A rental firm hires out transfer robots to small stamping shops. Each robot stands between two punch presses, takes a blank from one and lays it in the next, so that no hand enters a die. Hirers run two shifts, fitters of mixed skill install the machines, and units return oily and knocked about. We need a floor-standing swing-arm robot with vacuum gripping.

A power cut must not drop the arm. Whatever holds it up then must be serviceable without taking the arm off. Opening the guard must stop the machine safely.

The maker is a sheet-metal and machining shop. Its mill cannot take a welded body, and no single tool may cost over €4,000.

| Need | Target or limit |
|---|---|
| Payload, gripper included | 10 kg |
| Tool axis from swing axis | 650 to 1,250 mm |
| Lift; swing; wrist | 420 mm; ±270°; 360° |
| Lift and reach speed | at least 450 and 1,400 mm/s |
| Swing and wrist speed | at least 140 and 320°/s |
| Repeatability | ±0.2 mm |
| Tool face at its lowest | at most 1,250 mm above floor |
| Last 450 mm of arm at full reach, tool flange included | at most 80 mm high |
| Turning circle, arm drawn in | at most 800 mm radius |
| Body footprint | at most 1,150 x 750 mm |
| Mass | at most 400 kg |
| Supply | 220 V single-phase, 2.5 kW; air at 0.5 MPa by 8 mm tube |
| Surroundings | 0 to 45 °C, IP20 |
| Interfaces | ISO 9409-1-50-4-M6 tool flange; M16 floor anchors |
| Volume | 300 a year |
| Build cost | at most €8,000 |

# The design

**What the presses ask of the arm**

1. **Load cases.** The worst case is 10 kg at 1,250 mm, turning at full speed. I estimate 17 kg for the sliding upper arm and 77 kg for all that the lift carries, both to be weighed. To be safe I count the upper arm's centre at 0.7 m when it is out.
   - Tilt on the swing bearing from weight: 9.81 x (10 x 1.25 + 17 x 0.7) = 240 N m.
   - Lifted weight: 87 x 9.81 = 854 N.

2. **A straight telescoping arm.** A two-link arm is the usual rival. With 625 mm links its elbow stands √(625² − 325²) = 534 mm off the line when the tool is at 650 mm, so it enters the press at a slant. It also needs a second large joint reducer, which the cost aim discourages. A slide goes straight in. Drawn in, its furthest corner turns at 698 mm.

3. **The lift carries the swing.** With the lift above the swing, its motor and screw would turn with every transfer, and its cables would twist too. So a carriage inside the body carries the swing drive, and only a round column comes through the deck. A round column can both slide and turn in one wiper. It is 160 mm across, in hard-anodised 6061.

**Holding 87 kg up**

4. **Lift drive.** A 25 x 10 ball screw at 3,000 rpm gives 500 mm/s. The 1 kW motor gives 3.18 x 2π / 0.010 x 0.9 = 1,800 N against 854 N. It stands behind the screw and drives it by a 1:1 toothed belt, which keeps the body low.

5. **The brake sits on the screw.** In the motor it would hold the arm only through the belt. On the screw's top end, 4 N m holds 4 x 2π / 0.010 = 2,513 N. A lid in the deck gives access with the arm let down on its buffers and swung aside. The screw ends in a 10 mm hexagon for winding by hand.

6. **Guides.** Two size 25 rails stand 220 mm apart, with blocks 223 mm apart in height. At rest the overhang puts under 1 kN on a block rated at 26.5 kN.

7. **A bolted-in mast.** The welded frame cannot be machined, so rails and screw supports sit on one plate, 805 x 340 x 19 mm, faced flat before it goes in. Fourteen M6 screws hold it to two cheeks whose edges are milled before welding.

**Turning with cables through the middle**

8. **Swing drive.** A hollow cycloidal reducer, 36.57:1, follows a 63/20 spur pair: 115:1 in all, or 156°/s. The pair sets the 750 W motor 83 mm off axis and frees the bore. The arm with its payload has an estimated 30 kg m² of inertia, so the rated 200 N m reaches full speed in 30 x 2.72 / 200 = 0.41 s, gears and motor not counted. The reducer's own bearings take 980 N m of tilt. Weight gives 240, and the reach drive's peak thrust, on masses some 0.7 m above them, 660 x 0.7 = 462 more. That thrust already includes what holds the upper arm against centrifugal force. That leaves 278 for the lift's acceleration, or 278 / 24.4 = 11.4 m/s². Whether the column needs no others isn't shown: the tilt with all drives at their peaks must be worked out, and the controller's accelerations capped to suit.

9. **Cable twist.** Seven lines run straight up the axis, 754 mm between clamps. ±270° twists them 270 / 0.754 = 358° per metre; the torsion cable is rated for 360. Plugs on carriage and tray let a depot replace one length at a time.

**A thin arm that reaches 1,250 mm**

10. **Reach drive.** A 16 x 32 ball screw coupled to a 400 W motor needs 2,925 rpm for 1,560 mm/s; a 16 mm lead would need 5,850. Rated thrust is 220 N. At full reach and swing speed, centrifugal force is (10 x 1.25 + 17 x 0.7) x 2.72² = 181 N. Two size 15 rails carry the slider; at rest a block sees about 1.2 kN against 11.4 kN. At each end two dampers of 21 J meet the slide's ½ x 27 x 1.6² = 35 J. A motor still driving adds 660 x 0.009 = 6 J, which leaves only about 1 J for the spinning screw and rotor, so they aren't shown to be enough.

11. **Wrist motor at the rear.** The gearhead is 67 mm high. At the tip, with a 40 mm beam and the flange under it, that makes 127 mm, well over 80. So motor and gearhead ride at the back under a hood, and a 16 mm steel-cord belt runs inside the beam. The tip is then 71 mm high from tool face to lid. The wrist gets 25 N m; the belt's teeth limit the peak to 845 N x 0.0318 m = 27 N m.

12. **Beam section.** It is 80 x 40 mm in 6063-T6, with 4 mm sides and a 7 mm floor and roof. Stiffness decides. Over 853 mm the payload bends it 98.1 x 853³ / (3 x 69,000 x 321,000) = 0.9 mm; 4 mm all round would give 1.3 mm.

13. **Vacuum.** The ejector sits in the hood, so only one air hose crosses the swing. A rotary union on the hollow wrist spindle lets the vacuum hose stand still.

**One body for machine and electrics**

14. **Cabinet inside.** A separate cabinet would take floor space and add cables for the hirer to damage. The rear half of the body is the electrical bay, behind a 312 x 625 mm door. Six posts of 30 mm tube and the two cheeks join base and top plate, so the skins round them need only be 1.5 mm sheet.

15. **Stopping.** Guard and stop buttons act on a two-channel relay. It gives the drives a quick stop at once and removes their torque 0.5 s later. Lift and swing have spring brakes.

**Making 300 a year**

- Frame: S235 plate and tube, cut, then welded. Threads in base and top plate are cut after welding.
- Skins: DC01, laser-cut and bent, mostly with an inside radius equal to the thickness.
- Lower arm, beam and lid: extrusions. The beams use about 346 m a year, and a die should fit the tool limit where casting patterns for the arm might not.
- Blocks and carriage: 6061-T6, milled. Pocket corners suit a cutter; the wrist's pocket has R9.
- Column parts and spindle are turned. The gears are 16MnCr5, hobbed and case-hardened.
- Motors, drives, reducer, gearhead, screws, rails, bearings, belts and switchgear are bought.

**Assembly and service**

1. Weld the frame. Build rails, blocks and lift screw on the rail plate, and bolt it in.
2. Add lift motor, belt, carriage, reducer, gear case and swing motor.
3. Lower the column on; fit the lift's cable chain, then the wired panel.
4. Fit enclosure, door, deck and wiper, then the brake from above.
5. Dowel on the saddle and lower arm; fit the reach drive.
6. Build the upper arm on the bench, bolt it to the slider, pull the cables and close the hood.
7. The front shroud goes on last and slides off forward for service. The wiper is split, so it changes in place.

**Check against the brief**

- Payload: lift and reach carry 10 kg by the sums above; the swing bearing's tilt in motion is still to be worked out; the wrist's bearings, and the whole at full speed, are to be tested.
- Reach 650 to 1,250 mm, lift 420 mm, wrist 360°: met.
- Swing ±270°: the drive allows it, but the cables have under 1% in hand on twist, so their life is to be tested.
- Speeds: met at 500 and 1,560 mm/s, 156 and 360°/s.
- Repeatability: to be tested. Gear backlash alone gives 0.12 / 63 / 36.57 x 1,250 = 0.07 mm; the reducer adds its own.
- Lowest tool face: 1,101 mm, met.
- Slim arm: 71 mm, met. At full reach the reach chain ends 519 mm behind the tip.
- Turning circle: 698 mm, met.
- Footprint: 1,026 x 670 mm over stop button and feet, without mating plugs; met.
- Mass: 330 kg, met.
- Supply: 220 V; motors and 24 V supply total 2,470 W before losses, which would exceed the 30 W left and miss 2.5 kW with all at rated load. So the controller caps the motors' joint power at 1,800 W. With an estimated 80% through drives and motors and 85% through the 24 V supply, that draws 1,800 / 0.8 + 120 / 0.85 = 2,391 W. The cap may slow the cycle, and input power is to be tested. The air inlet's G1/4 thread alone would not take the 8 mm tube, so a push-in fitting is screwed into it; gripping at 0.5 MPa is to be tested.
- 0 to 45 °C and IP20: to be tested. Cooling slots are at most 7 mm wide. The slot beside the motor cover's grommet is 10 mm, enough for the 8.5 mm cable; at 14 mm it would let in IP20's 12.5 mm test ball. So would the hood's cable notch, 27 mm high above the slide plate, if it were open; a rubber plate, slit for the cables, fills it.
- Tool flange and 18 mm anchor holes: met.
- Arm held without power: 2.9 times its weight by calculation; to be tested. Both brakes come out with the arm on: met.
- Safe stop: to be tested.
- Tool and build cost: not costed, which must be done before release. One large joint reducer, standard 3,000 rpm motors, extrusions and bent sheet serve them.
- Hire use: guides, screws, belts and reducer have no life sum for two shifts yet, and need one before release. Oil, knocks and installation by fitters of mixed skill are to be tried.
- Volume: the shop's hours for 300 a year have yet to be added up.

Weak spots I accept: the loaded tip sags an estimated 2.4 mm, so points are taught under load. The wrist has no mechanical stop. Reach and wrist have no brake, which I accept only if their run-on is short: in a power cut only their shorted motors slow them, so it must be worked out, and a brake motor fitted if it is too long. The swing's lip seal can be changed only with the column off.

Two I do not accept:

- The swing has no mechanical stop either, so a control fault could turn it until the live cables in the column tear. A trailing stop between carriage and column must catch the arm just past ±270°, at full speed and with its motor driving; the cables' rating ends at 360 x 0.754 = 271°, so they must be tested to the end of its give.
- A full-speed run into the reach dampers, 35 J in about 9 mm, means some 3.9 kN at about 0.7 m, or 2.7 kN m of tilt; that is beyond the swing bearing's 980 N m, so it must be inspected afterwards. Dampers with enough travel to keep the tilt, weight included, within that rating must replace them, sized for a driving motor and spinning screw as well, which may lengthen the lower arm and its screw; a longer screw must be checked for whirling at 1,400 mm/s.

To the buyer: the model that follows has neither the swing stop nor the longer reach dampers yet. Both hold up its release.

design.py (build123d, millimetres) builds the pieces and their assembly, and ends with product, the parts list, where each made piece names the folder of its shop programs. Its other words: bodies: what moves as one, the first standing still; joins: how the copies of a body hold; joints: a tree, each at 0 in the pose drawn; stops: copies that meet at the end of a range; couples: gears, screws, belts and cables; cables: drawn only; order: each copy with the way it comes from, and how far; show: about six seconds of the product at work; stands: false if it is held, hung or bolted down; mounted: what a wall, door or bench holds; yearly: how many are made in a year; spec: the ratings, loads, sizes and flows of such a product; drives: what moves each axis; tools: tool points with their payload. Part 1 of 6:

FILE: design.py
"""Four-axis swing-arm press-transfer robot: lift 420, swing +-270, reach 650 to 1250, wrist 360, payload 10 kg."""

import math
from dataclasses import dataclass
from itertools import pairwise

from build123d import *


# x runs forward from the swing axis, z up from the floor; the door is on the -y side.
UP, DOWN, FRONT, BACK, NEAR, FAR = (0, 0, 1), (0, 0, -1), (1, 0, 0), (-1, 0, 0), (0, -1, 0), (0, 1, 0)
CUT = Mode.SUBTRACT
LOW = (Align.CENTER, Align.CENTER, Align.MIN)
HIGH = (Align.CENTER, Align.CENTER, Align.MAX)

# ---- Travel
LIFT_STROKE, SWING_RANGE, REACH_STROKE, WRIST_RANGE = 420, 270, 600, 180

# ---- Frame
FOOT_H, FOOT_W, FOOT_T, FOOT_TOE, FOOT_PAD_L = 105, 80, 10, 70, 70
FOOT_XS = (-570, 232)
ANCHOR_D = 18  # for M16 floor anchors
BASE_T = 20
BASE_Z = FOOT_H + BASE_T
HALF_W, REAR_X, FRONT_LOW_X, FRONT_HIGH_X = 265, -660, 327, 233
REAR_CUT, FRONT_LOW_CUT, FRONT_HIGH_CUT = 50, 55, 110
RIM_Z, DECK_Z, DECK_T = 910, 942, 2
SKIN_T = 1.5
SKIN_GAP, SHROUD_GAP, DECK_SCREW_Z = 0.5, 1, 920  # above the base, and under the deck's rim so that the shroud slides off forward
TOP_T, TOP_FRONT_X, TOP_CUT, TOP_HOLE_D, BRAKE_WAY_W = 8, 200, 78, 206, 94
TOP_Z = DECK_Z - DECK_T - TOP_T
FRAME_H = TOP_Z - BASE_Z
POST, POST_WALL, POST_R = 30, 4, 6  # square tube
POST_Y = HALF_W - SKIN_T - POST / 2
SEAM_POST_X, REAR_POST_X, FRONT_POST_X, FRONT_POST_Y = -225, -594, 175, 178
RAIL_PLATE_X, RAIL_PLATE_T, RAIL_PLATE_W = -185, 19, 340  # its front face
RAIL_PLATE_H, BELT_GATE_W, BELT_GATE_H = FRAME_H - 2, 72, 45  # it slides in under the top plate
BRAKE_GATE_W, TONGUE_GATE_W = 110, 40
CHEEK_T, CHEEK_LOW, CHEEK_HIGH, CHEEK_Y = 12, 175, 60, 155
CHEEK_SCREW_ZS, CHEEK_HOLES = [160 + 115 * k for k in range(7)], [(40, 90 + 210 * k) for k in range(4)]  # the holes hold it on the mill
CLEAT_L, CLEAT_W, CLEAT_H, CLEAT_X, CLEAT_Y = 30, 20, 16, 210, 150

# ---- Skins and door
SEAM_X = SEAM_POST_X - POST / 2
RETURN_W = 25  # the enclosure's flange behind the seam
STRIP_W, STRIP_H, STRIP_T = 22, 766, 1
TAB_L, TAB_H, TAB_AHEAD = 26, 14, 5
SEAM_SCREW_ZS = [140 + 246 * k for k in range(4)]
VENT_L, VENT_W, VENT_XS, VENT_ZS = 80, 7, (-113, 14, 141), [155 + 13 * k for k in range(6)]
DOOR_X, DOOR_Z, DOOR_W, DOOR_H, DOOR_GAP = -420, 506, 312, 625, 2
DOOR_DEEP, DOOR_OPEN = 15, 107
HINGE_INSET, HINGE_ZS, HINGE_PITCH, HINGE_PIN_D = 5.5, (290, 720), 34, 4
HINGE_X, HINGE_Y = DOOR_X + DOOR_W / 2 - HINGE_INSET, HINGE_INSET - HALF_W
LATCH_X, LATCH_Z, LATCH_W, LATCH_H = -522, 507, 45, 100
LATCH_CUT_W, LATCH_CUT_H, LATCH_DEEP, BARREL_DROP, TONGUE_L = 36, 88, 20, 30, 70
DOOR_STOP_Z, GUARD_Z, GUARD_D, GUARD_OFFSET, GUARD_GAP = 700, 620, 18, 36, 3
FAN_Y, FAN_Z, GRILLE, GRILLE_T = -135, 793, 150, 10
FAN, FAN_T, FAN_PITCH, FAN_HOLE_D = 120, 25, 105, 114
PANEL_HOLE_D = 22.5  # for 22 mm panel parts
REAR_SWITCHES = {"switch": (40, 600), "stop": (140, 780), "mode": (70, 780), "lift release": (105, 690), "swing release": (175, 690)}  # y, z on the rear face
REAR_PARTS = {**REAR_SWITCHES, "mains": (40, 300), "pendant": (100, 420), "line": (140, 420), "press": (180, 420), "usb": (60, 420), "air": (-60, 220)}
HATCH_X0, HATCH_HALF = -199, 205
HATCH_X1, HATCH_GAP, HATCH_R, HATCH_SCREW_INSET = -98, 0.5, 3, 15  # a flush lid in the deck, over the lift's brake
COLLAR_X0, COLLAR_SEAM_X, COLLAR_X1, COLLAR_HALF, COLLAR_CUT, COLLAR_H = -94, -56, 165, 115, 28, 15
WIPER_PLATE_T, WIPER_D, WIPER_SINK = 12, 172, 7
MASTER_X, MASTER_HOLE_D = 140, 7  # a pin from the wiper plate, through the collar and into the saddle sets the zeros of swing and lift

# ---- Lift, all of it
LIFT_RAIL = dict(length=790, w=23, h=22, waist=16.6, hole=7, head=11, sink=9)  # size 25
LIFT_BLOCK = dict(h=40, gap=5.5, w=48, length=84, steel=58, pitch=35, m=6, deep=8, port=31, nipple=6)
RAIL_PITCH, RAIL_HOLES = 60, 13
LIFT_RAIL_Y, LIFT_RAIL_Z, LIFT_BLOCK_ZS = 110, 530, (215, 438)
SEAT_W, SEAT_H, SEAT_SHOULDER, SEAT_DOWEL_X = 40, 25, 5, 330
LIFT_RAIL_X = RAIL_PLATE_X + SEAT_H
CARRIAGE_X = LIFT_RAIL_X + LIFT_BLOCK["h"]
CARRIAGE_T, CARRIAGE_W, CARRIAGE_Z0, CARRIAGE_Z1 = 20, 280, 165, 472
CARRIAGE_NOTCH_W, BRAKE_NOTCH_H, PULLEY_NOTCH_H, NIPPLE_WINDOW_D = 70, 40, 15, 24
LIFT_SCREW = dict(d=25, lead=10, thread=640, journal=20, journal_l=53, nut_thread=15, end=17, end_l=25, tail=20, tail_l=29, tail_seat=12, groove=19, groove_w=1.3)
LIFT_NUT = dict(d=25, body=40, length=73, flange=62, flange_t=12, flat=48, circle=51, hole=6.6, angles=(0, 45, 135, 180, 225, 315), nipple=6)
LIFT_CENTRE_H, LIFT_SHOULDER_Z, LIFT_NUT_Z = 34, 215, 272
LIFT_X = RAIL_PLATE_X + LIFT_CENTRE_H
LIFT_TAIL_Z = LIFT_SHOULDER_Z + LIFT_SCREW["thread"]
B7204, B6004, B7001, B6000, B6805, B6804 = (20, 47, 14), (20, 42, 12), (12, 28, 8), (10, 26, 8), (25, 37, 7), (20, 32, 7)  # bore, outside, width
BEARING_PROUD = 0.4  # a fixed pair stands out of its seat, so that the cap always clamps it
SUPPORT_W, SUPPORT_NOSE, SUPPORT_H, TOP_BLOCK_H, LIFT_CAP_T, LIFT_CAP_HOLE, LIFT_SPACER_L = 96, 28, 34, 34, 6, 40, 10
TOP_TONGUE_W, TOP_TONGUE_L, SUPPORT_SCREW_Y = 20, 8, 38
BRAKE = dict(d=87, length=42.3, circle=72, hole=4.3, angles=(60, 180, 300), lead=120, sleeve=8, flange=6, disc=6, hub=24, hub_l=18)  # on the screw itself, so that the arm never hangs on the belt
BRAKE_SHAFT = dict(tail=14, tail_l=21, groove=13.4, groove_w=1.1)
WINDING_HEX, WINDING_HEX_L = 10, 12  # the screw's top end takes a socket wrench, which winds the arm up by hand with 1.5 N m
BRAKE_Z = LIFT_TAIL_Z + (B6004[2] + TOP_BLOCK_H) / 2
SUPPORT_PIN_ZS = (LIFT_SHOULDER_Z - SUPPORT_H / 2, BRAKE_Z - 10)
NUT_HOUSING_W, NUT_HOUSING_H = 84, 60
BELT_PITCH, BELT_W, LIFT_TEETH, LIFT_CENTRES, LIFT_BELT_Z = 5, 16, 36, 120, 144
LIFT_MOTOR_X = LIFT_X - LIFT_CENTRES
STAND_L, STAND_W, STAND_H, STAND_T, STAND_GAP, STAND_SCREW_Y = 90, 128, 47, 10, 76, 52
LIFT_BUFFER, LIFT_BUFFER_Y = 30, 68  # they meet the carriage 10 beyond its stroke and take its 49 J in 9; metal would meet after 19
MOTOR_80 = dict(size=80, flange=8, spigot=70, circle=90, hole=6.6, shaft=19, shaft_l=35, key=6)
MOTOR_60 = dict(size=60, flange=6, spigot=50, circle=70, hole=5.5, shaft=14, shaft_l=30, key=0)
LIFT_MOTOR_L, SWING_MOTOR_L, REACH_MOTOR_L, WRIST_MOTOR_L = 150, 170, 110, 90

# ---- Swing
SHELF_Z, SHELF_T, SHELF_X1, SHELF_HALF, SHELF_CUT = 388, 22, 150, 118, 30
SHELF_X0, SHELF_TOP = CARRIAGE_X + CARRIAGE_T, SHELF_Z + SHELF_T
RIB_T, RIB_L, RIB_H, RIB_Y, SHELF_DOWEL_Y = 12, 190, 158, 112, 61
REDUCER_D, REDUCER_FLANGE, REDUCER_SPIGOT, REDUCER_SPIGOT_H, REDUCER_CIRCLE, REDUCER_BORE = 181, 25, 147, 12, 165, 43  # size 27C
OUTPUT_D, OUTPUT_H, OUTPUT_CIRCLE, OUTPUT_PILOT, REDUCER_RATIO = 126, 45, 104, 60, 36.57
MODULE, GEAR_TEETH, PINION_TEETH, BACKLASH = 2, 63, 20, 0.06
GEAR_Z, GEAR_W, GEAR_BORE, GEAR_CIRCLE, PINION_Z, PINION_L, PINION_HUB_D, PINION_HUB_L = 362, 20, 50, 64, 350, 33, 32, 10
SWING_MOTOR_X = MODULE * (GEAR_TEETH + PINION_TEETH) / 2
CASE_Z, CASE_X0, CASE_X1, CASE_W, CASE_FLOOR, CASE_ROOM_D, PINION_ROOM_D, PINION_ROOM_H = 345, -80, 135, 184, 15, 136, 50, 40
MOTOR_SEAT, MOTOR_RING, SLEEVE_RING, SLEEVE_GROOVE = 4.5, (66, 2), (37, 1.5), (8, 10, 37.7)  # O-rings by bore and cord, squeezed 25 and 23%; the groove's ends and diameter
SHELF_RING, SHELF_RING_SEAT, ADAPTER_RING, ADAPTER_GROOVE, RING_DEEP = (148, 2), 152.6, (66, 2), (65.6, 71.4), 1.5  # squeezed 25%, in seats that they fill to 75%
NIPPLE_Z, DRAIN_X, RELIEF_H, RELIEF_M, RELIEF_L = 370, -50, 6.5, 8, 8  # grease goes in at the nipple, and overflows at a relief valve above the reducer
SLEEVE_D, SLEEVE_BORE, SLEEVE_L, SLEEVE_FLANGE_D, SLEEVE_FLANGE_T = 40, 34, 135, 64, 5
SPIGOT_H, FIT, LEAD_IN = 4, 0.04, 0.5  # a spigot's height, what comes off its diameter, and every lead-in
ADAPTER_Z = SHELF_TOP + OUTPUT_H
ADAPTER_D, ADAPTER_T, ADAPTER_RECESS, ADAPTER_SPIGOT, FOOT_CIRCLE, COLUMN_FOOT_T = 196, 18, 122, 128, 182, 14
SWING_SEAL, WRIST_SEAL, SWIVEL_SEAL = (SLEEVE_D, 52, 7), (28, 35, 4), (6, 10, 3)  # shaft, outside, width
COLUMN_D = 160
COLUMN_BORE, COLUMN_RECESS, TUBE_CIRCLE = 130, 134, 146
HEAD_T, HEAD_SINK, HEAD_BORE, HEAD_SPIGOT, HEAD_CIRCLE = 20, 6, 66, 80, 120
POWER_D, ENCODER_D, SIGNAL_D, AIR_D, EARTH_D = 8.5, 6, 5, 8, 4.5  # the lines that move: screened 4 x 0.75 mm2, encoder, signal or brake, hose, 2.5 mm2 earth core
ARM_LINES = (POWER_D, ENCODER_D, POWER_D, ENCODER_D, SIGNAL_D, AIR_D, EARTH_D)  # the reach motor's two, then the five to the upper arm
BUNDLE_R, BUNDLE_ANGLES, HEAD_CABLE_XS = 10, (150, 210, 30, 330, 90, None, 270), (-24, -15, 24, 15, 8, 0, -8)  # they lie round the hose, and fan out under the column's head
SLEEVE_CABLES = [Vector(BUNDLE_R, 0).rotate(Axis.Z, angle) if angle else Vector() for angle in BUNDLE_ANGLES]
SLEEVE_CLAMP_ZS, HEAD_CLAMP_ZS = (SLEEVE_L - 17, SLEEVE_L - 2), (5, 18)  # the bundle twists freely over the 754 between these clamps
COLUMN_FOOT_Z = ADAPTER_Z + ADAPTER_T
COLUMN_Z = COLUMN_FOOT_Z + COLUMN_FOOT_T
SADDLE_Z, SADDLE_L, SADDLE_H, SADDLE_R, NOTCH_L, NOTCH_H = 986, 370, 33, 33, 190, 16
COLUMN_L = SADDLE_Z - HEAD_T + HEAD_SINK - COLUMN_Z

# ---- Reach
ARM_Z = SADDLE_Z + SADDLE_H
ARM_W, ARM_X0, ARM_X1, ARM_WALL_H, ARM_H = 135, -370, 470, 53, 82
ARM_FLOOR, ARM_WALL, ARM_LEDGE = 14, 9.5, 3
T_SLOT_H, T_SLOT_MOUTH, T_SLOT_W, T_SLOT_LIP, T_SLOT_DEEP = 28, 5.2, 9, 2, 5.5
ARM_GROOVE_HS, ARM_GROOVE_W, ARM_GROOVE_DEEP = (7, 17, 44), 2.5, 1.2
PORT_Y, PORT_H, HIGH_PORT_Y, HIGH_PORT_H = 55, 11, 62.5, 45
REACH_RAIL = dict(length=770, w=15, h=15, waist=11, hole=4.5, head=7.5, sink=5.3)  # size 15
REACH_BLOCK = dict(h=28, gap=4.3, w=34, length=61.4, steel=39.4, pitch=26, m=4, deep=5, port=21, nipple=4)
REACH_RAIL_X, REACH_RAIL_Y, REACH_BLOCK_PITCH = 35, 38, 68
REACH_RAIL_Z = ARM_Z + ARM_FLOOR
REACH_SCREW = dict(d=16, lead=32, thread=790, journal=12, journal_l=36, nut_thread=14, end=10, end_l=15, tail=10, tail_l=11, tail_seat=8, groove=9.6, groove_w=1.1)
REACH_NUT = dict(d=16, body=32, length=32, flange=53, flange_t=10, flat=38, circle=42, hole=4.5, angles=(30, 150, 210, 330), nipple=4)
REACH_Z, REACH_NUT_TURN = 1062, 18  # the screw's axis; the nut is turned so that its nipple looks out between wall and top strip
BLOCK_PLATE_T, BLOCK_BOSS_L, BOSS_W, BELL_L, BELL_BORE, REACH_CAP, REACH_CAP_T, REACH_CAP_HOLE, REACH_SPACER_L = 12, 16, 100, 58, 36, 44, 5, 23, 6
REACH_SHOULDER_X = ARM_X0 + BLOCK_BOSS_L + BEARING_PROUD
REACH_MOTOR_X = ARM_X0 - BLOCK_PLATE_T - BELL_L
REACH_TAIL_X = REACH_SHOULDER_X + REACH_SCREW["thread"]
COUPLING_D, COUPLING_L, COUPLING_X, CLAMP_R, CLAMP_SEAT, CLAMP_SLIT = 30, 40, -392, 10.5, 4, 1.5
FRONT_CAP_T, FRONT_CAP_SHOULDER, FRONT_CAP_FLAT = 10, 74, 54
FRONT_BOSS_L, NUT_ROOM_W, NUT_ROOM_DEEP = 46, 50, 10
REACH_BUFFER, REACH_BUFFER_L, REACH_BUFFER_Z = 22, 19, 1074  # a pair acts 5 beyond each end of the stroke and takes the slide's 35 J in 9; metal would meet after 12
BLOCK_HOLE_X, BLOCK_HOLE_Z = -360, 1083
TOP_STRIP_FLAT, TOP_STRIP_BEVEL = 52, 10
BOSS_Z1, BOSS_FLARE = ARM_Z + ARM_H - SKIN_T, (10, 25)
COVER_T, COVER_X0, COVER_X1, COVER_H, COVER_R = 1.2, -562, -371, 78, 6
COVER_VENT_X, COVER_VENT_L, COVER_VENT_W, COVER_VENT_ZS = -493, 81, 5.5, [1028 + 10.4 * k for k in range(6)]
COVER_STRIP_W, COVER_STRIP_H, COVER_STRIP_Z = 11, 62, 1059
GROMMET_X, GROMMET_Z, GROMMET_D, GROMMET_SLOT = -420, 1064, 28, 10  # the slot passes the cables one by one, but not IP20's 12.5 ball
TRAY_X1, TRAY_Y1, TRAY_Z, TRAY_LIP = 477, 135, 1003, 28
TRAY_TAB_H, TRAY_TABS = 52, ((ARM_X0, -195), (195, TRAY_X1))
SLIDER_X, SLIDER_L, WING_Z, TABLE_Z = -265, 130, 1075, 1106
SLIDER_Z = REACH_RAIL_Z + REACH_BLOCK["h"]
SLIDER_T, SLIDER_W, WING_INNER, WING_SCREW_Y, KEEL_H, KEEL_PLAY = 26, 112, 64, 69, 24, 0.1
KEEL_W = 2 * REACH_RAIL_Y - REACH_BLOCK["w"]  # its near side is the datum for the rail blocks
WING_GROOVE_ZS, WING_GROOVE_W = (1083, 1095), 3

# ---- Upper arm and wrist
HOOD_X0, HOOD_X1, HOOD_HALF, HOOD_Z0, HOOD_Z1, HOOD_BEVEL = -668, -200, 77, 1108, 1242, 22
HOOD_LIP = 7
HOOD_VENT_XS, HOOD_VENT_L, HOOD_VENT_W, HOOD_VENT_ZS = (-588, -461), 72, 7, [1136 + 16 * k for k in range(5)]
HOOD_END_INSET, HOOD_NOTCH_X, HOOD_NOTCH_L, HOOD_NOTCH_H, HOOD_NOTCH_R = 0.5, -385, 70, 40, 8
TABLE_HALF, TABLE_X0, TABLE_X1, TABLE_T = HOOD_HALF - COVER_T, HOOD_X0 + HOOD_END_INSET + COVER_T, -203, 15
SIDE_PLATE_X, SIDE_PLATE_L, SIDE_PLATE_H, HOOD_SCREW_Z = -268, 124, 17, 1114
BEAM_Z = TABLE_Z + TABLE_T
HOOD_WAY_Z, HOOD_LINE_XS, HOOD_EARTH_X = BEAM_Z + 13, (-361, -376, -389, -403), -368  # where the lines cross the hood's side, four at 45 degrees and the earth core straight above them
BEAM_W, BEAM_H, BEAM_X1, END_CAP_T = 80, 40, 692, 5
BEAM_X0, BEAM_WALL, BEAM_FLANGE = -460, 4, 7  # its sides, and the floor and roof that keep the tip from sagging
BEAM_TOP = BEAM_Z + BEAM_H
WINDOW_X, WINDOW_D = -132, 42
ROOT_PLATE_X, ROOT_PLATE_L, ROOT_PLATE_H = -169, 60, 38
TIP_STRIP_W, TIP_STRIP_H = 8, 30
ROOT_X1, ROOT_GAP, ROOT_BRIDGE, ROOT_SCREW_Y, ROOF_SCREW_Y, INSIDE_PLAY = -105, 50, 4, 30, 31.5, 0.5
ROOT_WIDE_X, ROOT_WIDE_GAP, BEAM_DOWEL_XS = -205, 60, (-445, -215)  # the belt has more room where its span is free
CLIP_L, CLIP_W, CLIP_T, CLIP_GAP, CLIP_LEG, CLIP_DROP = 12, 26, 3, 10, 4, 23
ROOT_Z, ROOT_H = BEAM_Z + BEAM_FLANGE, BEAM_H - 2 * BEAM_FLANGE - INSIDE_PLAY
HOSE_IN_X, HOSE_OUT_X, HOSE_SLOT_L, HOSE_SLOT_W = -275, -25, 50, 12
LID_X0, LID_H, LID_BASE, LID_FLAT = -86, 11, 70, 50
LID_SKIN, LID_DUCT, LID_RIB = 1.5, 35, 6
WRIST_X, HUB_D, HUB_Z, HUB_T = 650, 63, 1101, 12.5
TOOL_CIRCLE, TOOL_PILOT, TOOL_PILOT_DEEP, TOOL_PIN = 50, 31.5, 6.2, 6  # ISO 9409-1-50-4-M6
WRIST_CAP_T, WRIST_CAP_BORE, WRIST_CAP_SEAT, WRIST_CAP_PITCH, FORK_BACK, FORK_GAP, FORK_WALL = 7, 33.5, 1, 36, 35, 21, 6
WRIST_SHIM_BORE, WRIST_SHIM_D, WRIST_SHIM_T = 32, 36, 0.3  # under the bearing's outer ring; the thickest that still lets the cap seat on the beam is fitted
FORK_W, FORK_CORNER, FORK_PLAY, FORK_FLOOR, FORK_SPIGOT, LOCK_NUT_ROOM = 56, 9, 0.2, 2, 44, 46  # the pocket in the beam's tip, and room for the lock nut's socket
SPINDLE_BORE, SPINDLE_NUT_H, WRIST_SPACER_L, NUT_SPACER_L, WRIST_PULLEY_L, AIR_WAY, PORT_Z = 6.5, 6, 2, 1, 20, 3.2, 1109.8
WRIST_KEY, WRIST_KEY_L, WRIST_KEY_DEEP = 6, 18, 3.5  # DIN 6885 for a 20 mm shaft
FORK_Z, FORK_TOP, FORK_FRONT = BEAM_Z + FORK_FLOOR, BEAM_TOP - INSIDE_PLAY, BEAM_X1 - WRIST_X - INSIDE_PLAY
WRIST_BEARING_Z = BEAM_Z - WRIST_CAP_SEAT
WRIST_BELT_Z = WRIST_BEARING_Z + B6805[2] + WRIST_SPACER_L + WRIST_PULLEY_L / 2
NUT_SPACER_Z = WRIST_BELT_Z + WRIST_PULLEY_L / 2 + B6804[2]
SPINDLE_NUT_Z = NUT_SPACER_Z + NUT_SPACER_L
SWIVEL_L, SWIVEL_W, SWIVEL_H, SWIVEL_SPAN, SWIVEL_DROP, SWIVEL_PLAY, SWIVEL_PORT_Z = 70, 34, 9.5, 35, 2.5, 0.3, 1166
GEARHEAD_X, GEARHEAD_RATIO, DRIVE_TEETH, WRIST_TEETH = -400, 30, 24, 40
GEARHEAD_PLATE_L, GEARHEAD_PLATE_T, GEARHEAD_SPIGOT, GEARHEAD_CIRCLE, GEARHEAD_AXIS_H, GEARHEAD_REACH = 112, 8, 50, 70, 37, 80
GEARHEAD_SHAFT, GEARHEAD_KEY, TENSION_TRAVEL, PULLEY_RELIEF = 16, 5, 6, 1
GEARHEAD_Z = BEAM_TOP + GEARHEAD_PLATE_T
JACK_X, JACK_L, JACK_H = -330, 14, 10
EJECTOR_X, EJECTOR_Y = -600, 56

# ---- Cable chains
CHAIN_H, CHAIN_LINK, CHAIN_TAB, CHAIN_TAB_T, CHAIN_WALL = 24, 30, 20, 3, 4
LIFT_CHAIN_W, LIFT_CHAIN_R, LIFT_CHAIN_BEND_Z, LIFT_CHAIN_FIXED_Z, LIFT_CHAIN_MOVING_Z = 108, 75, 620, 520, 365  # ten lines of 66 in all lie between separators in its 100, and bend at 8.8 diameters or more
LIFT_CHAIN_X = FRONT_POST_X - POST / 2 - CHAIN_H / 2 - LIFT_CHAIN_R
LIFT_BRACKET_T, LIFT_BRACKET_L, LIFT_BRACKET_H = 3, 40, 107
CONNECTOR_L, CONNECTOR_W, CONNECTOR_FOOT, CARRIAGE_CONNECTOR_Y, CARRIAGE_CONNECTOR_Z, TRAY_CONNECTOR_X, TRAY_CONNECTOR_Y = 40, 58, 15, 193, 297, 240, 103
REACH_CHAIN_W, REACH_CHAIN_Y, REACH_CHAIN_R, REACH_CHAIN_BEND_X = 48, 107, 65, 401
REACH_CHAIN_FIXED_X, REACH_CHAIN_MOVING_X, REACH_BRACKET_T = 300, -250, 2
REACH_CHAIN_Z = TRAY_Z + SKIN_T + CHAIN_H / 2 + REACH_CHAIN_R

# ---- Electrical bay, all of it
PANEL_T, PANEL_Z0, PANEL_Z1, PARTITION_W, PARTITION_Z0, PARTITION_Z1 = 2, 160, 900, 450, 420, 890
PANEL_Y = POST_Y - POST / 2 - PANEL_T
PARTITION_X = RAIL_PLATE_X - RAIL_PLATE_T - PANEL_T
DRIVE_XS, DRIVE_Z, DRIVE_W, DRIVE_H, DRIVE_DEEP = {"lift": -330, "swing": -400, "reach": -470, "wrist": -540}, 780, 50, 156, 150
CONTROLLER_X, BOARD_X, CONTROL_Z, BOARD_L, BOARD_W, BOARD_T, BOARD_HOLES, STANDOFF_L = -490, -320, 600, 120, 90, 1.6, (110, 80), 10
TERMINAL_Y, TERMINAL_XS = 37, {"supply": -43, "fan": -29, "brake": -15, "relay": 13, "arm": 35, "controller": -28, "press": 20, "air": 41}  # five along the board's lower edge, three along its upper
DIN_X, DIN_ZS, DIN_L = -420, (450, 300), 310  # 35 mm rail to EN 60715
DIN_PARTS = {  # x, z, width, height, depth
    "Breaker": (-535, DIN_ZS[0], 36, 82, 72), "Contactor": (-470, DIN_ZS[0], 45, 78, 86), "Safety relay": (-370, DIN_ZS[0], 45, 100, 100), "Power supply": (-325, DIN_ZS[0], 40, 125, 100),
    "Mains filter": (-520, DIN_ZS[1], 50, 90, 60), "Terminal row": (-420, DIN_ZS[1], 104, 50, 45), "Press relay": (-345, DIN_ZS[1], 16, 78, 62), "Encoder battery": (-310, DIN_ZS[1], 36, 82, 60)}
CONTACTOR_PITCH, REGULATOR_Y, REGULATOR_Z, RESISTOR_Y, RESISTOR_Z, EARTH_X, EARTH_YS = 48, -196, 560, 198, 700, -560, (20, 60)

# ---- Fasteners
PITCH = {3: 0.5, 4: 0.7, 5: 0.8, 6: 1, 8: 1.25}
TAP_DRILL = {3: 2.5, 4: 3.3, 5: 4.2, 6: 5, 8: 6.8}
CLEARANCE = {3: 3.4, 4: 4.5, 5: 5.5, 6: 6.6, 8: 9}
COUNTERBORE = {3: 6.5, 4: 8, 5: 9.5, 6: 11, 8: 14}
CAP_HEAD = {3: 5.5, 4: 7, 5: 8.5, 6: 10, 8: 13}
BUTTON_HEAD = {3: 5.7, 4: 7.6, 5: 9.5, 6: 10.5}
HEX_KEY = {3: 2.5, 4: 3, 5: 4, 6: 5, 8: 6}
CAP, BUTTON, FLUSH, SET = "ISO4762", "ISO7380", "ISO10642", "ISO4026"
DOWEL_D, DOWEL_L, PROFILE_DOWEL_X = 5, 16, 138
CLINCH, STANDOFF_D = {4: (5.4, 7.9), 5: (6.4, 8.7)}, 4.2  # hole, body
WASHER = {5: (5.3, 10, 1), 8: (8.4, 21, 4)}  # ISO 7089, and DIN 7349 to bridge a slot
NIPPLE_DEEP = {4: 4, 6: 5.5}  # length of a grease nipple's thread


@dataclass
class Screws:
    """A set of like screws: where their heads bear, how much they pass through before the thread."""
    standard: str
    m: int
    length: float
    grip: float
    seats: list
    sink: float = 0


def facing(way, points):
    return [Location(Plane(tuple(point), z_dir=way)) for point in points]


def both_sides(y, spots):
    return facing(NEAR, [(x, -y, z) for x, z in spots]) + facing(FAR, [(x, y, z) for x, z in spots])


def grid(xs, ys, zs):
    return [(x, y, z) for x in xs for y in ys for z in zs]


def pair(offset, middle=0):
    return (middle - offset, middle + offset)


def circle_of(diameter, angles):
    return [Location((0, 0, 0), (0, 0, angle)) * Pos(diameter / 2, 0, 0) for angle in angles]


def evenly(count):
    return [360 / count * (k + 0.5) for k in range(count)]


def on(place, spots):
    return [place * spot for spot in spots]


def along(origin, way, across):
    return Location(Plane(origin, x_dir=across, z_dir=way))


def on_panel(x, z):
    return along((x, PANEL_Y, z), NEAR, FRONT)


def on_rear(name):
    return along((REAR_X, *REAR_PARTS[name]), BACK, NEAR)


def motor_screws(frame, place, length):
    return Screws(CAP, int(frame["hole"]), length, frame["flange"], on(place * Pos(0, 0, -frame["flange"]) * Rot(180, 0, 0), circle_of(frame["circle"], evenly(4))))


def nut_screws(nut, place, length):
    return Screws(CAP, int(nut["hole"]), length, nut["flange_t"], on(place * Pos(0, 0, -nut["flange_t"]) * Rot(180, 0, 0), circle_of(nut["circle"], nut["angles"])))


def connector_screws(place):
    return Screws(BUTTON, 4, 8, CHAIN_TAB_T, on(place, [Pos(side * (CONNECTOR_L + CONNECTOR_FOOT) / 2, side * (CONNECTOR_W / 2 - 6), CHAIN_TAB_T) for side in (-1, 1)]))


def block_port(size):
    return along((size["length"] / 2, 0, size["port"]), FRONT, FAR)


def nut_port(nut):
    return along((0, -nut["flat"] / 2, -nut["flange_t"] / 2), NEAR, FRONT)


def chain_screws(place, pitch):
    return Screws(BUTTON, 4, 8, CHAIN_TAB_T, on(place, facing(FAR, grid([-CHAIN_TAB / 2], [CHAIN_TAB_T - CHAIN_H / 2], pair(pitch / 2)))))


# ---- Where the pieces stand
FLIP, HALF_TURN = Rot(180, 0, 0), Rot(0, 0, 180)
BASE_AT, TOP_AT, SKIN_AT = Pos(0, 0, FOOT_H), Pos(0, 0, TOP_Z), Pos(0, 0, BASE_Z)
FEET_AT = [Pos(x, side * HALF_W, 0) * Rot(0, 0, 90 - 90 * side) for x in FOOT_XS for side in (-1, 1)]
SEAM_POSTS_AT = [Pos(SEAM_POST_X, y, BASE_Z) for y in (POST_Y, -POST_Y)]
REAR_POSTS_AT = [Pos(REAR_POST_X, POST_Y, BASE_Z), Pos(REAR_POST_X, -POST_Y, BASE_Z) * HALF_TURN]
FRONT_POSTS_AT = [Pos(FRONT_POST_X, y, BASE_Z) for y in (FRONT_POST_Y, -FRONT_POST_Y)]
RAIL_PLATE_AT = Pos(RAIL_PLATE_X, 0, BASE_Z)
SEATS_AT = [along((RAIL_PLATE_X, y, LIFT_RAIL_Z), FRONT, UP) for y in pair(LIFT_RAIL_Y)]
SHROUD_SIDES_AT = [Pos(0, y, BASE_Z) for y in pair(HALF_W - SKIN_T / 2)]
TABS_AT = [Pos(CLEAT_X + TAB_AHEAD, y, BASE_Z + CLEAT_H / 2) for y in pair(HALF_W + STRIP_T / 2)]
CHEEKS_AT = [RAIL_PLATE_AT * Pos(0, y, 0) for y in pair(CHEEK_Y)]
CLEATS_AT = [*both_sides(HALF_W - SKIN_T, [(CLEAT_X, BASE_Z + CLEAT_H / 2)]), *facing(BACK, grid([REAR_X + SKIN_T], pair(CLEAT_Y), [BASE_Z + CLEAT_H / 2]))]
CLEATS_AT = [along(place.position, Plane(place).z_dir, UP) for place in CLEATS_AT] + [along((REAR_POST_X + POST / 2 + CLEAT_H / 2, DOOR_DEEP - HALF_W, DOOR_STOP_Z), NEAR, FRONT)]
STRIPS_AT = [along((SEAM_X + STRIP_W / 2, side * HALF_W, (SEAM_SCREW_ZS[0] + SEAM_SCREW_ZS[-1]) / 2), (0, side, 0), FRONT) for side in (-1, 1)]
DOOR_AT = along((DOOR_X, -HALF_W, DOOR_Z), FAR, FRONT)
LATCH_AT = along((LATCH_X, -HALF_W, LATCH_Z), NEAR, FRONT)
BARREL_AT = LATCH_AT * Pos(0, -BARREL_DROP, 0)
GUARD_AT = along((REAR_POST_X, POST / 2 - POST_Y, GUARD_Z), FAR, FRONT)
HINGES_AT = [Pos(HINGE_X, HINGE_Y, z) for z in HINGE_ZS]
FAN_AT = along((REAR_X, FAN_Y, FAN_Z), BACK, NEAR)
DECK_AT, WIPER_PLATE_AT, COLLAR_AT = Pos(0, 0, DECK_Z) * FLIP, Pos(0, 0, DECK_Z), Pos(0, 0, DECK_Z + COLLAR_H) * FLIP
HATCH_AT = Pos((HATCH_X0 + HATCH_X1) / 2, 0, DECK_Z - DECK_T)
LIFT_SCREW_AT, LIFT_TAIL_AT, BRAKE_AT = (Pos(LIFT_X, 0, z) for z in (LIFT_SHOULDER_Z, LIFT_TAIL_Z, BRAKE_Z))
BRAKE_HUB_AT = BRAKE_AT * Pos(0, 0, BRAKE["flange"])
NUT_HOUSING_AT, LIFT_NUT_AT = Pos(LIFT_X, 0, LIFT_NUT_Z), along((LIFT_X, 0, LIFT_NUT_Z), UP, FAR)
STAND_AT, LIFT_MOTOR_AT = Pos(LIFT_MOTOR_X, 0, BASE_Z), along((LIFT_MOTOR_X, 0, BASE_Z + STAND_H), DOWN, BACK)
LIFT_BLOCKS_AT = [along((LIFT_RAIL_X, y, z), FRONT, way) for y in pair(LIFT_RAIL_Y) for z, way in zip(LIFT_BLOCK_ZS, (DOWN, UP))]
LIFT_BUFFERS_AT = facing(UP, grid([CARRIAGE_X + CARRIAGE_T / 2], pair(LIFT_BUFFER_Y), [BASE_Z])) + facing(DOWN, grid([CARRIAGE_X + CARRIAGE_T / 2], pair(LIFT_BUFFER_Y), [TOP_Z]))
CARRIAGE_AT, SHELF_AT, RIBS_AT = Pos(CARRIAGE_X, 0, CARRIAGE_Z0), Pos(0, 0, SHELF_Z), [Pos(SHELF_X0, y, SHELF_Z) for y in (RIB_Y, -RIB_Y)]
REDUCER_AT, CASE_AT, GEAR_AT, ADAPTER_AT = Pos(0, 0, SHELF_TOP), Pos(0, 0, CASE_Z), Pos(0, 0, GEAR_Z), Pos(0, 0, ADAPTER_Z)
SLEEVES_AT = [CASE_AT, CASE_AT * Pos(0, 0, -2 * SLEEVE_FLANGE_T) * FLIP]  # flange to flange: one rises through the reducer, the other hangs under it
RELIEF_AT = along((0, -ADAPTER_D / 2, ADAPTER_Z + RELIEF_H), NEAR, FRONT)
NIPPLE_AT = along((CASE_X1, 0, NIPPLE_Z), FRONT, FAR)
NIPPLES_AT = [NIPPLE_AT, LIFT_NUT_AT * nut_port(LIFT_NUT), *[place * block_port(LIFT_BLOCK) for place in LIFT_BLOCKS_AT]]
SWING_MOTOR_AT, PINION_AT = Pos(SWING_MOTOR_X, 0, CASE_Z), Pos(SWING_MOTOR_X, 0, PINION_Z) * Rot(0, 0, 180 / PINION_TEETH)
COLUMN_FOOT_AT, COLUMN_AT, HEAD_AT, SADDLE_AT, ARM_AT = (Pos(0, 0, z) for z in (COLUMN_FOOT_Z, COLUMN_Z, SADDLE_Z - HEAD_T, SADDLE_Z, ARM_Z))
LIFT_BRACKET_AT = Pos(LIFT_CHAIN_X - LIFT_CHAIN_R - CHAIN_H / 2 - LIFT_BRACKET_T, RIB_Y + RIB_T / 2, LIFT_CHAIN_MOVING_Z)
CONNECTORS_AT = [along((LIFT_CHAIN_X - LIFT_CHAIN_R - CHAIN_H / 2, CARRIAGE_CONNECTOR_Y, CARRIAGE_CONNECTOR_Z), FRONT, UP), Pos(TRAY_CONNECTOR_X, TRAY_CONNECTOR_Y, TRAY_Z + SKIN_T)]
LIFT_CHAIN_ENDS_AT = [along((LIFT_CHAIN_X + LIFT_CHAIN_R, FRONT_POST_Y, LIFT_CHAIN_FIXED_Z), NEAR, UP), along((LIFT_CHAIN_X - LIFT_CHAIN_R, FRONT_POST_Y, LIFT_CHAIN_MOVING_Z), FAR, UP)]
COUPLING_AT, MOTOR_BLOCK_AT, FRONT_CAP_AT = along((COUPLING_X, 0, REACH_Z), FRONT, FAR), Pos(ARM_X0, 0, REACH_Z), Pos(ARM_X1, 0, REACH_Z)
REACH_SCREW_AT, REACH_TAIL_AT, REACH_MOTOR_AT = (along((x, 0, REACH_Z), FRONT, FAR) for x in (REACH_SHOULDER_X, REACH_TAIL_X, REACH_MOTOR_X))
SLIDER_AT, REACH_NUT_AT = Pos(SLIDER_X, 0, SLIDER_Z), along((SLIDER_X + SLIDER_L / 2, 0, REACH_Z), BACK, UP) * Rot(0, 0, REACH_NUT_TURN)
REACH_BLOCKS_AT = [along((x, y, REACH_RAIL_Z), UP, way) for y in pair(REACH_RAIL_Y) for x, way in zip(pair(REACH_BLOCK_PITCH / 2, SLIDER_X), (BACK, FRONT))]
SMALL_NIPPLES_AT = [REACH_NUT_AT * nut_port(REACH_NUT), *[place * block_port(REACH_BLOCK) for place in REACH_BLOCKS_AT]]
REACH_BUFFERS_AT = [place for way, x in ((FRONT, ARM_X0 + BLOCK_BOSS_L), (BACK, ARM_X1 - FRONT_BOSS_L)) for place in facing(way, grid([x], pair(REACH_RAIL_Y), [REACH_BUFFER_Z]))]
TOP_STRIP_AT, COVER_AT, TRAY_AT = Pos(ARM_X0, 0, ARM_Z + ARM_H), Pos(COVER_X0, 0, ARM_Z), Pos(0, ARM_W / 2, TRAY_Z)
COVER_STRIPS_AT = [Pos(COVER_X1 - COVER_STRIP_W / 2, y, COVER_STRIP_Z) for y in pair(ARM_W / 2 + STRIP_T / 2)]
REACH_CHAIN_ENDS_AT = [along((x, REACH_CHAIN_Y, z + CHAIN_H / 2), NEAR, FRONT) for x, z in ((REACH_CHAIN_FIXED_X, TRAY_Z + SKIN_T), (REACH_CHAIN_MOVING_X, TABLE_Z))]
TABLE_AT, BEAM_AT, ROOT_AT, LID_AT = Pos(SLIDER_X, 0, TABLE_Z), Pos(BEAM_X0, 0, BEAM_Z), Pos(BEAM_X0, 0, ROOT_Z), Pos(LID_X0, 0, BEAM_TOP)
ROOT_PLATES_AT = [Pos(ROOT_PLATE_X, y, BEAM_Z + BEAM_H / 2) for y in pair(BEAM_W / 2 + SKIN_T / 2)]
TIP_STRIPS_AT = [Pos(BEAM_X1 - TIP_STRIP_W / 2, y, BEAM_Z + BEAM_H / 2) for y in pair(BEAM_W / 2 + STRIP_T / 2)]
HOOD_AT, HOOD_FRONT_AT, HOOD_REAR_AT = Pos(HOOD_X0, 0, HOOD_Z0), along((HOOD_X1, 0, HOOD_Z0), BACK, NEAR), Pos(HOOD_X0 + HOOD_END_INSET, 0, HOOD_Z0)
NOTCH_PLATE_AT = Pos(HOOD_NOTCH_X, HOOD_HALF, HOOD_Z0)
SIDE_PLATE_AT, REACH_BRACKET_AT = Pos(SIDE_PLATE_X, -HOOD_HALF, HOOD_Z0 + SIDE_PLATE_H / 2), Pos(SIDE_PLATE_X, HOOD_HALF, TABLE_Z - REACH_BRACKET_T)
FORK_AT, WRIST_CAP_AT, SPINDLE_AT, END_CAP_AT = Pos(WRIST_X, 0, FORK_Z), Pos(WRIST_X, 0, BEAM_Z), Pos(WRIST_X, 0, HUB_Z), Pos(BEAM_X1, 0, BEAM_Z + BEAM_H / 2)
WRIST_BEARING_AT, WRIST_TOP_BEARING_AT, SWIVEL_AT = (Pos(WRIST_X, 0, z) for z in (WRIST_BEARING_Z, NUT_SPACER_Z - B6804[2], FORK_TOP))
FITTING_AT = along((WRIST_X - SWIVEL_L / 2, 0, SWIVEL_PORT_Z), BACK, FAR)
GEARHEAD_PLATE_AT, GEARHEAD_AT, JACK_AT = Pos(GEARHEAD_X, 0, BEAM_TOP), Pos(GEARHEAD_X, 0, GEARHEAD_Z), Pos(JACK_X, 0, BEAM_TOP)
WRIST_MOTOR_AT = along((GEARHEAD_X - GEARHEAD_REACH, 0, GEARHEAD_Z + GEARHEAD_AXIS_H), FRONT, FAR)
EJECTOR_AT, CLIP_AT = Pos(EJECTOR_X, EJECTOR_Y, BEAM_Z), Pos(WINDOW_X, 0, ROOT_Z + ROOT_H)
PANEL_AT, PARTITION_AT = on_panel((REAR_POST_X + SEAM_POST_X) / 2, (PANEL_Z0 + PANEL_Z1) / 2), along((PARTITION_X, 0, (PARTITION_Z0 + PARTITION_Z1) / 2), BACK, NEAR)
REGULATOR_AT, RESISTOR_AT = along((PARTITION_X, REGULATOR_Y, REGULATOR_Z), BACK, NEAR), along((PARTITION_X, RESISTOR_Y, RESISTOR_Z), BACK, NEAR)
EARTH_STUDS_AT = [  # on enclosure, door, deck, shroud and tray
    along((REAR_X + SKIN_T, 110, 200), FRONT, DOWN), along((-300, SKIN_T - HALF_W, 280), FAR, DOWN), along((-320, -100, DECK_Z - DECK_T), DOWN, FRONT), along((-150, SKIN_T - HALF_W, 300), FAR, BACK),
    Pos(-60, 122, TRAY_Z + SKIN_T)]
STUD_LUGS_AT = [stud * Pos(0, 0, 1) for stud in EARTH_STUDS_AT]
SCREW_LUGS_AT = [*[Pos(EARTH_X, y, BASE_Z) for y in EARTH_YS], along((43, RIB_Y + RIB_T / 2, 360), FAR, FRONT), along((-300, 52, BEAM_Z), UP, BACK)]  # on base plate, carriage and slide plate
EARTH_LUGS_AT = STUD_LUGS_AT + SCREW_LUGS_AT
BOARD_SPOTS = [Pos(x, y, 0) for x in (0, *pair(BOARD_HOLES[0] / 2)) for y in pair(BOARD_HOLES[1] / 2)]
BOARD_AT = on_panel(BOARD_X, CONTROL_Z) * Pos(0, 0, STANDOFF_L)
RAIL_HOLE_STEPS = [RAIL_PITCH * (k - RAIL_HOLES // 2) for k in range(RAIL_HOLES)]

# ---- Screws, all but the earth screws set with medium thread lock, as are the lock nuts; it also seals the two plugs, the relief valve and the hose fitting
SCREWS = {
    "Seam screw": Screws(BUTTON, 4, 8, SKIN_T + STRIP_T, both_sides(HALF_W + STRIP_T, [(SEAM_POST_X, z) for z in SEAM_SCREW_ZS])),
    "Shroud screw": Screws(BUTTON, 5, 10, SKIN_T + STRIP_T, [place * Pos(0, 0, SKIN_T + STRIP_T) for place in CLEATS_AT[:2]]),
    "Enclosure foot screw": Screws(BUTTON, 5, 10, SKIN_T, [place * Pos(0, 0, SKIN_T) for place in CLEATS_AT[2:4]]),
    "Hinge screw": Screws(CAP, 5, 12, POST_WALL + SKIN_T, facing(FRONT, [(SEAM_X + POST_WALL, -POST_Y, z) for middle in HINGE_ZS for z in pair(HINGE_PITCH / 2, middle)]), POST - POST_WALL),
    "Enclosure screw": Screws(CAP, 5, 10, POST_WALL + SKIN_T, facing(FRONT, [(SEAM_X + POST_WALL, POST_Y, z) for middle in HINGE_ZS for z in pair(HINGE_PITCH / 2, middle)]), POST - POST_WALL),
    "Deck screw": Screws(BUTTON, 5, 8, DECK_T, facing(BACK, grid([REAR_X - DECK_T], pair(CLEAT_Y), [DECK_SCREW_Z]))),
    "Deck lid screw": Screws(BUTTON, 4, 8, DECK_T, facing(UP, grid((HATCH_X0 + HATCH_SCREW_INSET, HATCH_X1 - HATCH_SCREW_INSET), pair(HATCH_HALF - HATCH_SCREW_INSET), [DECK_Z]))),
    "Guard screw": Screws(BUTTON, 4, 8, 3, on(GUARD_AT, [Pos(0, y, 3) for y in pair(11)])),
    "Wiper plate screw": Screws(CAP, 6, 16, 5.5 + DECK_T, facing(UP, grid((-72, 125), pair(90), [DECK_Z + 5.5])), 6.5),
    "Collar screw": Screws(BUTTON, 4, 10, SKIN_T, both_sides(COLLAR_HALF, [(x, DECK_Z + WIPER_PLATE_T / 2) for x in (-67, -49, 61)]) + facing(FRONT, grid([COLLAR_X1], pair(42), [DECK_Z + WIPER_PLATE_T / 2]))),
    "Fan screw": Screws(BUTTON, 4, 35, 3 + SKIN_T + FAN_T, on(FAN_AT, [Pos(*spot) for spot in grid(pair(FAN_PITCH / 2), pair(FAN_PITCH / 2), [3])])),
    "Latch screw": Screws(BUTTON, 4, 10, 2, on(LATCH_AT, [Pos(0, y, -LATCH_DEEP - 2) * FLIP for y in (0, 32)])),
    "Tongue screw": Screws(BUTTON, 5, 10, 3, [BARREL_AT * Pos(0, 0, -POST - SKIN_T - 3) * FLIP]),
    "Cheek screw": Screws(CAP, 6, 35, RAIL_PLATE_T, facing(BACK, grid([RAIL_PLATE_X - RAIL_PLATE_T], pair(CHEEK_Y), CHEEK_SCREW_ZS))),
    "Lift rail screw": Screws(CAP, 6, 50, SEAT_H + 13, [seat * Pos(x, 0, SEAT_H + 13) for seat in SEATS_AT for x in RAIL_HOLE_STEPS]),
    "Shelf screw": Screws(CAP, 8, 30, CARRIAGE_T - 8.5, facing(BACK, grid([CARRIAGE_X + 8.5], (*pair(42), *pair(80)), [SHELF_Z + SHELF_T / 2])), 8.5),
    "Rib screw": Screws(CAP, 6, 30, CARRIAGE_T - 6.5, facing(BACK, grid([CARRIAGE_X + 6.5], pair(RIB_Y), [SHELF_Z - 30 - 50 * k for k in range(3)])), 6.5),
    "Rib top screw": Screws(CAP, 6, 35, SHELF_T, facing(UP, grid([SHELF_X0 + x for x in (40, 90, 170)], pair(RIB_Y), [SHELF_TOP]))),
    "Carriage screw": Screws(CAP, 6, 20, 13.5, [block * Pos(*spot) for block in LIFT_BLOCKS_AT for spot in grid(pair(LIFT_BLOCK["pitch"] / 2), pair(LIFT_BLOCK["pitch"] / 2), [LIFT_BLOCK["h"] + 13.5])], 6.5),
    "Lift support screw": Screws(CAP, 6, 60, 48, facing(FRONT, grid([RAIL_PLATE_X + 48], pair(SUPPORT_SCREW_Y), [*pair(9, LIFT_SHOULDER_Z - SUPPORT_H / 2), BRAKE_Z - TOP_BLOCK_H + 9])), 14),
    "Brake screw": Screws(CAP, 4, 50, BRAKE["length"], on(BRAKE_AT * Pos(0, 0, BRAKE["length"]), circle_of(BRAKE["circle"], BRAKE["angles"]))),
    "Lift cap screw": Screws(CAP, 4, 16, LIFT_CAP_T + BEARING_PROUD, on(LIFT_SCREW_AT, [Pos(*spot) for spot in grid(pair(20), pair(22), [LIFT_CAP_T])])),
    "Lift nut screw": nut_screws(LIFT_NUT, LIFT_NUT_AT, 25),
    "Nut housing screw": Screws(CAP, 8, 35, CARRIAGE_T, facing(FRONT, grid([SHELF_X0], pair(31), (LIFT_NUT_Z + 26, LIFT_NUT_Z + 48)))),
    "Stand screw": Screws(CAP, 8, 60, STAND_H + WASHER[8][2], facing(UP, grid(pair(25, LIFT_MOTOR_X), pair(STAND_SCREW_Y), [BASE_Z + STAND_H + WASHER[8][2]]))),
    "Lift jack screw": Screws(SET, 8, 60, LIFT_MOTOR_X + STAND_L / 2 + 60 - RAIL_PLATE_X, facing(FRONT, [(LIFT_MOTOR_X + STAND_L / 2 + 60, STAND_SCREW_Y, BASE_Z + STAND_H / 2)])),

    "Lift motor screw": motor_screws(MOTOR_80, LIFT_MOTOR_AT, 16),
    "Lift pulley set screw": Screws(SET, 5, 6, 0, facing(NEAR, [(LIFT_X, -LIFT_SCREW["end"] / 2 - 6, LIFT_BELT_Z + 14)])),
    "Motor pulley set screw": Screws(SET, 5, 6, 0, facing(NEAR, [(LIFT_MOTOR_X, -MOTOR_80["shaft"] / 2 - 6, LIFT_BELT_Z + 14)])),
    "Reducer screw": Screws(CAP, 6, 40, REDUCER_FLANGE, on(REDUCER_AT * Pos(0, 0, REDUCER_FLANGE), circle_of(REDUCER_CIRCLE, evenly(12)))),
    "Gear screw": Screws(CAP, 5, 25, GEAR_W - 5.5, on(GEAR_AT * Pos(0, 0, 5.5) * FLIP, circle_of(GEAR_CIRCLE, evenly(6))), 5.5),
    "Gear case screw": Screws(CAP, 6, 60, SHELF_Z - CASE_Z, facing(DOWN, [(x, side * y, CASE_Z) for x, y in ((-62, 75), (42, 82), (120, 55)) for side in (-1, 1)])),
    "Drain plug": Screws(SET, 6, 8, 0, facing(DOWN, [(DRAIN_X, 0, CASE_Z)])),
    "Sleeve screw": Screws(CAP, 4, 16, 2 * SLEEVE_FLANGE_T, on(SLEEVES_AT[1], circle_of(53, evenly(4)))),
    "Swing motor screw": motor_screws(MOTOR_80, SWING_MOTOR_AT, 16),
    "Pinion set screw": Screws(SET, 5, 6, 0, [PINION_AT * along((0, MOTOR_80["shaft"] / 2 + 6, PINION_HUB_L / 2), FAR, FRONT)]),
    "Adapter screw": Screws(CAP, 8, 30, ADAPTER_T, on(ADAPTER_AT * Pos(0, 0, ADAPTER_T), circle_of(OUTPUT_CIRCLE, evenly(8)))),
    "Column screw": Screws(CAP, 6, 30, COLUMN_FOOT_T, on(COLUMN_FOOT_AT * Pos(0, 0, COLUMN_FOOT_T), circle_of(FOOT_CIRCLE, evenly(12)))),
    "Tube foot screw": Screws(CAP, 6, 20, COLUMN_FOOT_T - 6.5, on(COLUMN_FOOT_AT * Pos(0, 0, 6.5) * FLIP, circle_of(TUBE_CIRCLE, evenly(12))), 6.5),
    "Tube head screw": Screws(CAP, 6, 20, HEAD_T - HEAD_SINK - 6.5, on(SADDLE_AT * Pos(0, 0, -6.5), circle_of(TUBE_CIRCLE, [middle + angle for middle in (0, 180) for angle in (*pair(15), *pair(45))])), 6.5),
    "Saddle screw": Screws(CAP, 8, 25, 8.5, on(SADDLE_AT * Pos(0, 0, 8.5), circle_of(HEAD_CIRCLE, evenly(8))), 8.5),
    "Lift bracket screw": Screws(CAP, 5, 12, LIFT_BRACKET_T, on(LIFT_BRACKET_AT, facing(FAR, grid([LIFT_BRACKET_L - 12], [LIFT_BRACKET_T], pair(12, -25))))),
    "Carriage connector screw": connector_screws(CONNECTORS_AT[0]),
    "Tray connector screw": connector_screws(CONNECTORS_AT[1]),
    "Lift chain foot screw": chain_screws(LIFT_CHAIN_ENDS_AT[0], 12),
    "Lift chain head screw": chain_screws(LIFT_CHAIN_ENDS_AT[1], 12),
    "Profile screw": Screws(CAP, 8, 20, 5.5, facing(UP, grid((*pair(115), *pair(160)), pair(19), [ARM_Z + 5.5])), 8.5),
    "Reach rail screw": Screws(CAP, 4, 20, 9.7, facing(UP, grid([REACH_RAIL_X + x for x in RAIL_HOLE_STEPS], pair(REACH_RAIL_Y), [REACH_RAIL_Z + 9.7]))),
    "Slider screw": Screws(CAP, 4, 25, 21, [block * Pos(*spot) for block in REACH_BLOCKS_AT for spot in grid(pair(REACH_BLOCK["pitch"] / 2), pair(REACH_BLOCK["pitch"] / 2), [REACH_BLOCK["h"] + 21])], 5),
    "Reach nut screw": nut_screws(REACH_NUT, REACH_NUT_AT, 20),
    "Motor block screw": Screws(CAP, 6, 25, BLOCK_PLATE_T, facing(BACK, grid([ARM_X0 - BLOCK_PLATE_T], pair(PORT_Y), [ARM_Z + PORT_H]))),
    "Motor block upper screw": Screws(CAP, 4, 25, BLOCK_PLATE_T, facing(BACK, grid([ARM_X0 - BLOCK_PLATE_T], pair(HIGH_PORT_Y), [ARM_Z + HIGH_PORT_H + 4]))),
    "Reach cap screw": Screws(FLUSH, 4, 12, REACH_CAP_T + BEARING_PROUD, on(REACH_SCREW_AT, [Pos(*spot) for spot in grid(pair(16), pair(16), [REACH_CAP_T])])),
    "Reach motor screw": motor_screws(MOTOR_60, REACH_MOTOR_AT, 16),
    "Coupling screw": Screws(CAP, 3, 10, CLAMP_SEAT + CLAMP_SLIT / 2, facing(UP, [(COUPLING_X - x, CLAMP_R, REACH_Z + CLAMP_SEAT) for x in (6, COUPLING_L - 6)])),
    "Front cap screw": Screws(CAP, 6, 16, 3.5, facing(FRONT, grid([ARM_X1 + 3.5], pair(PORT_Y), [ARM_Z + PORT_H])), 6.5),
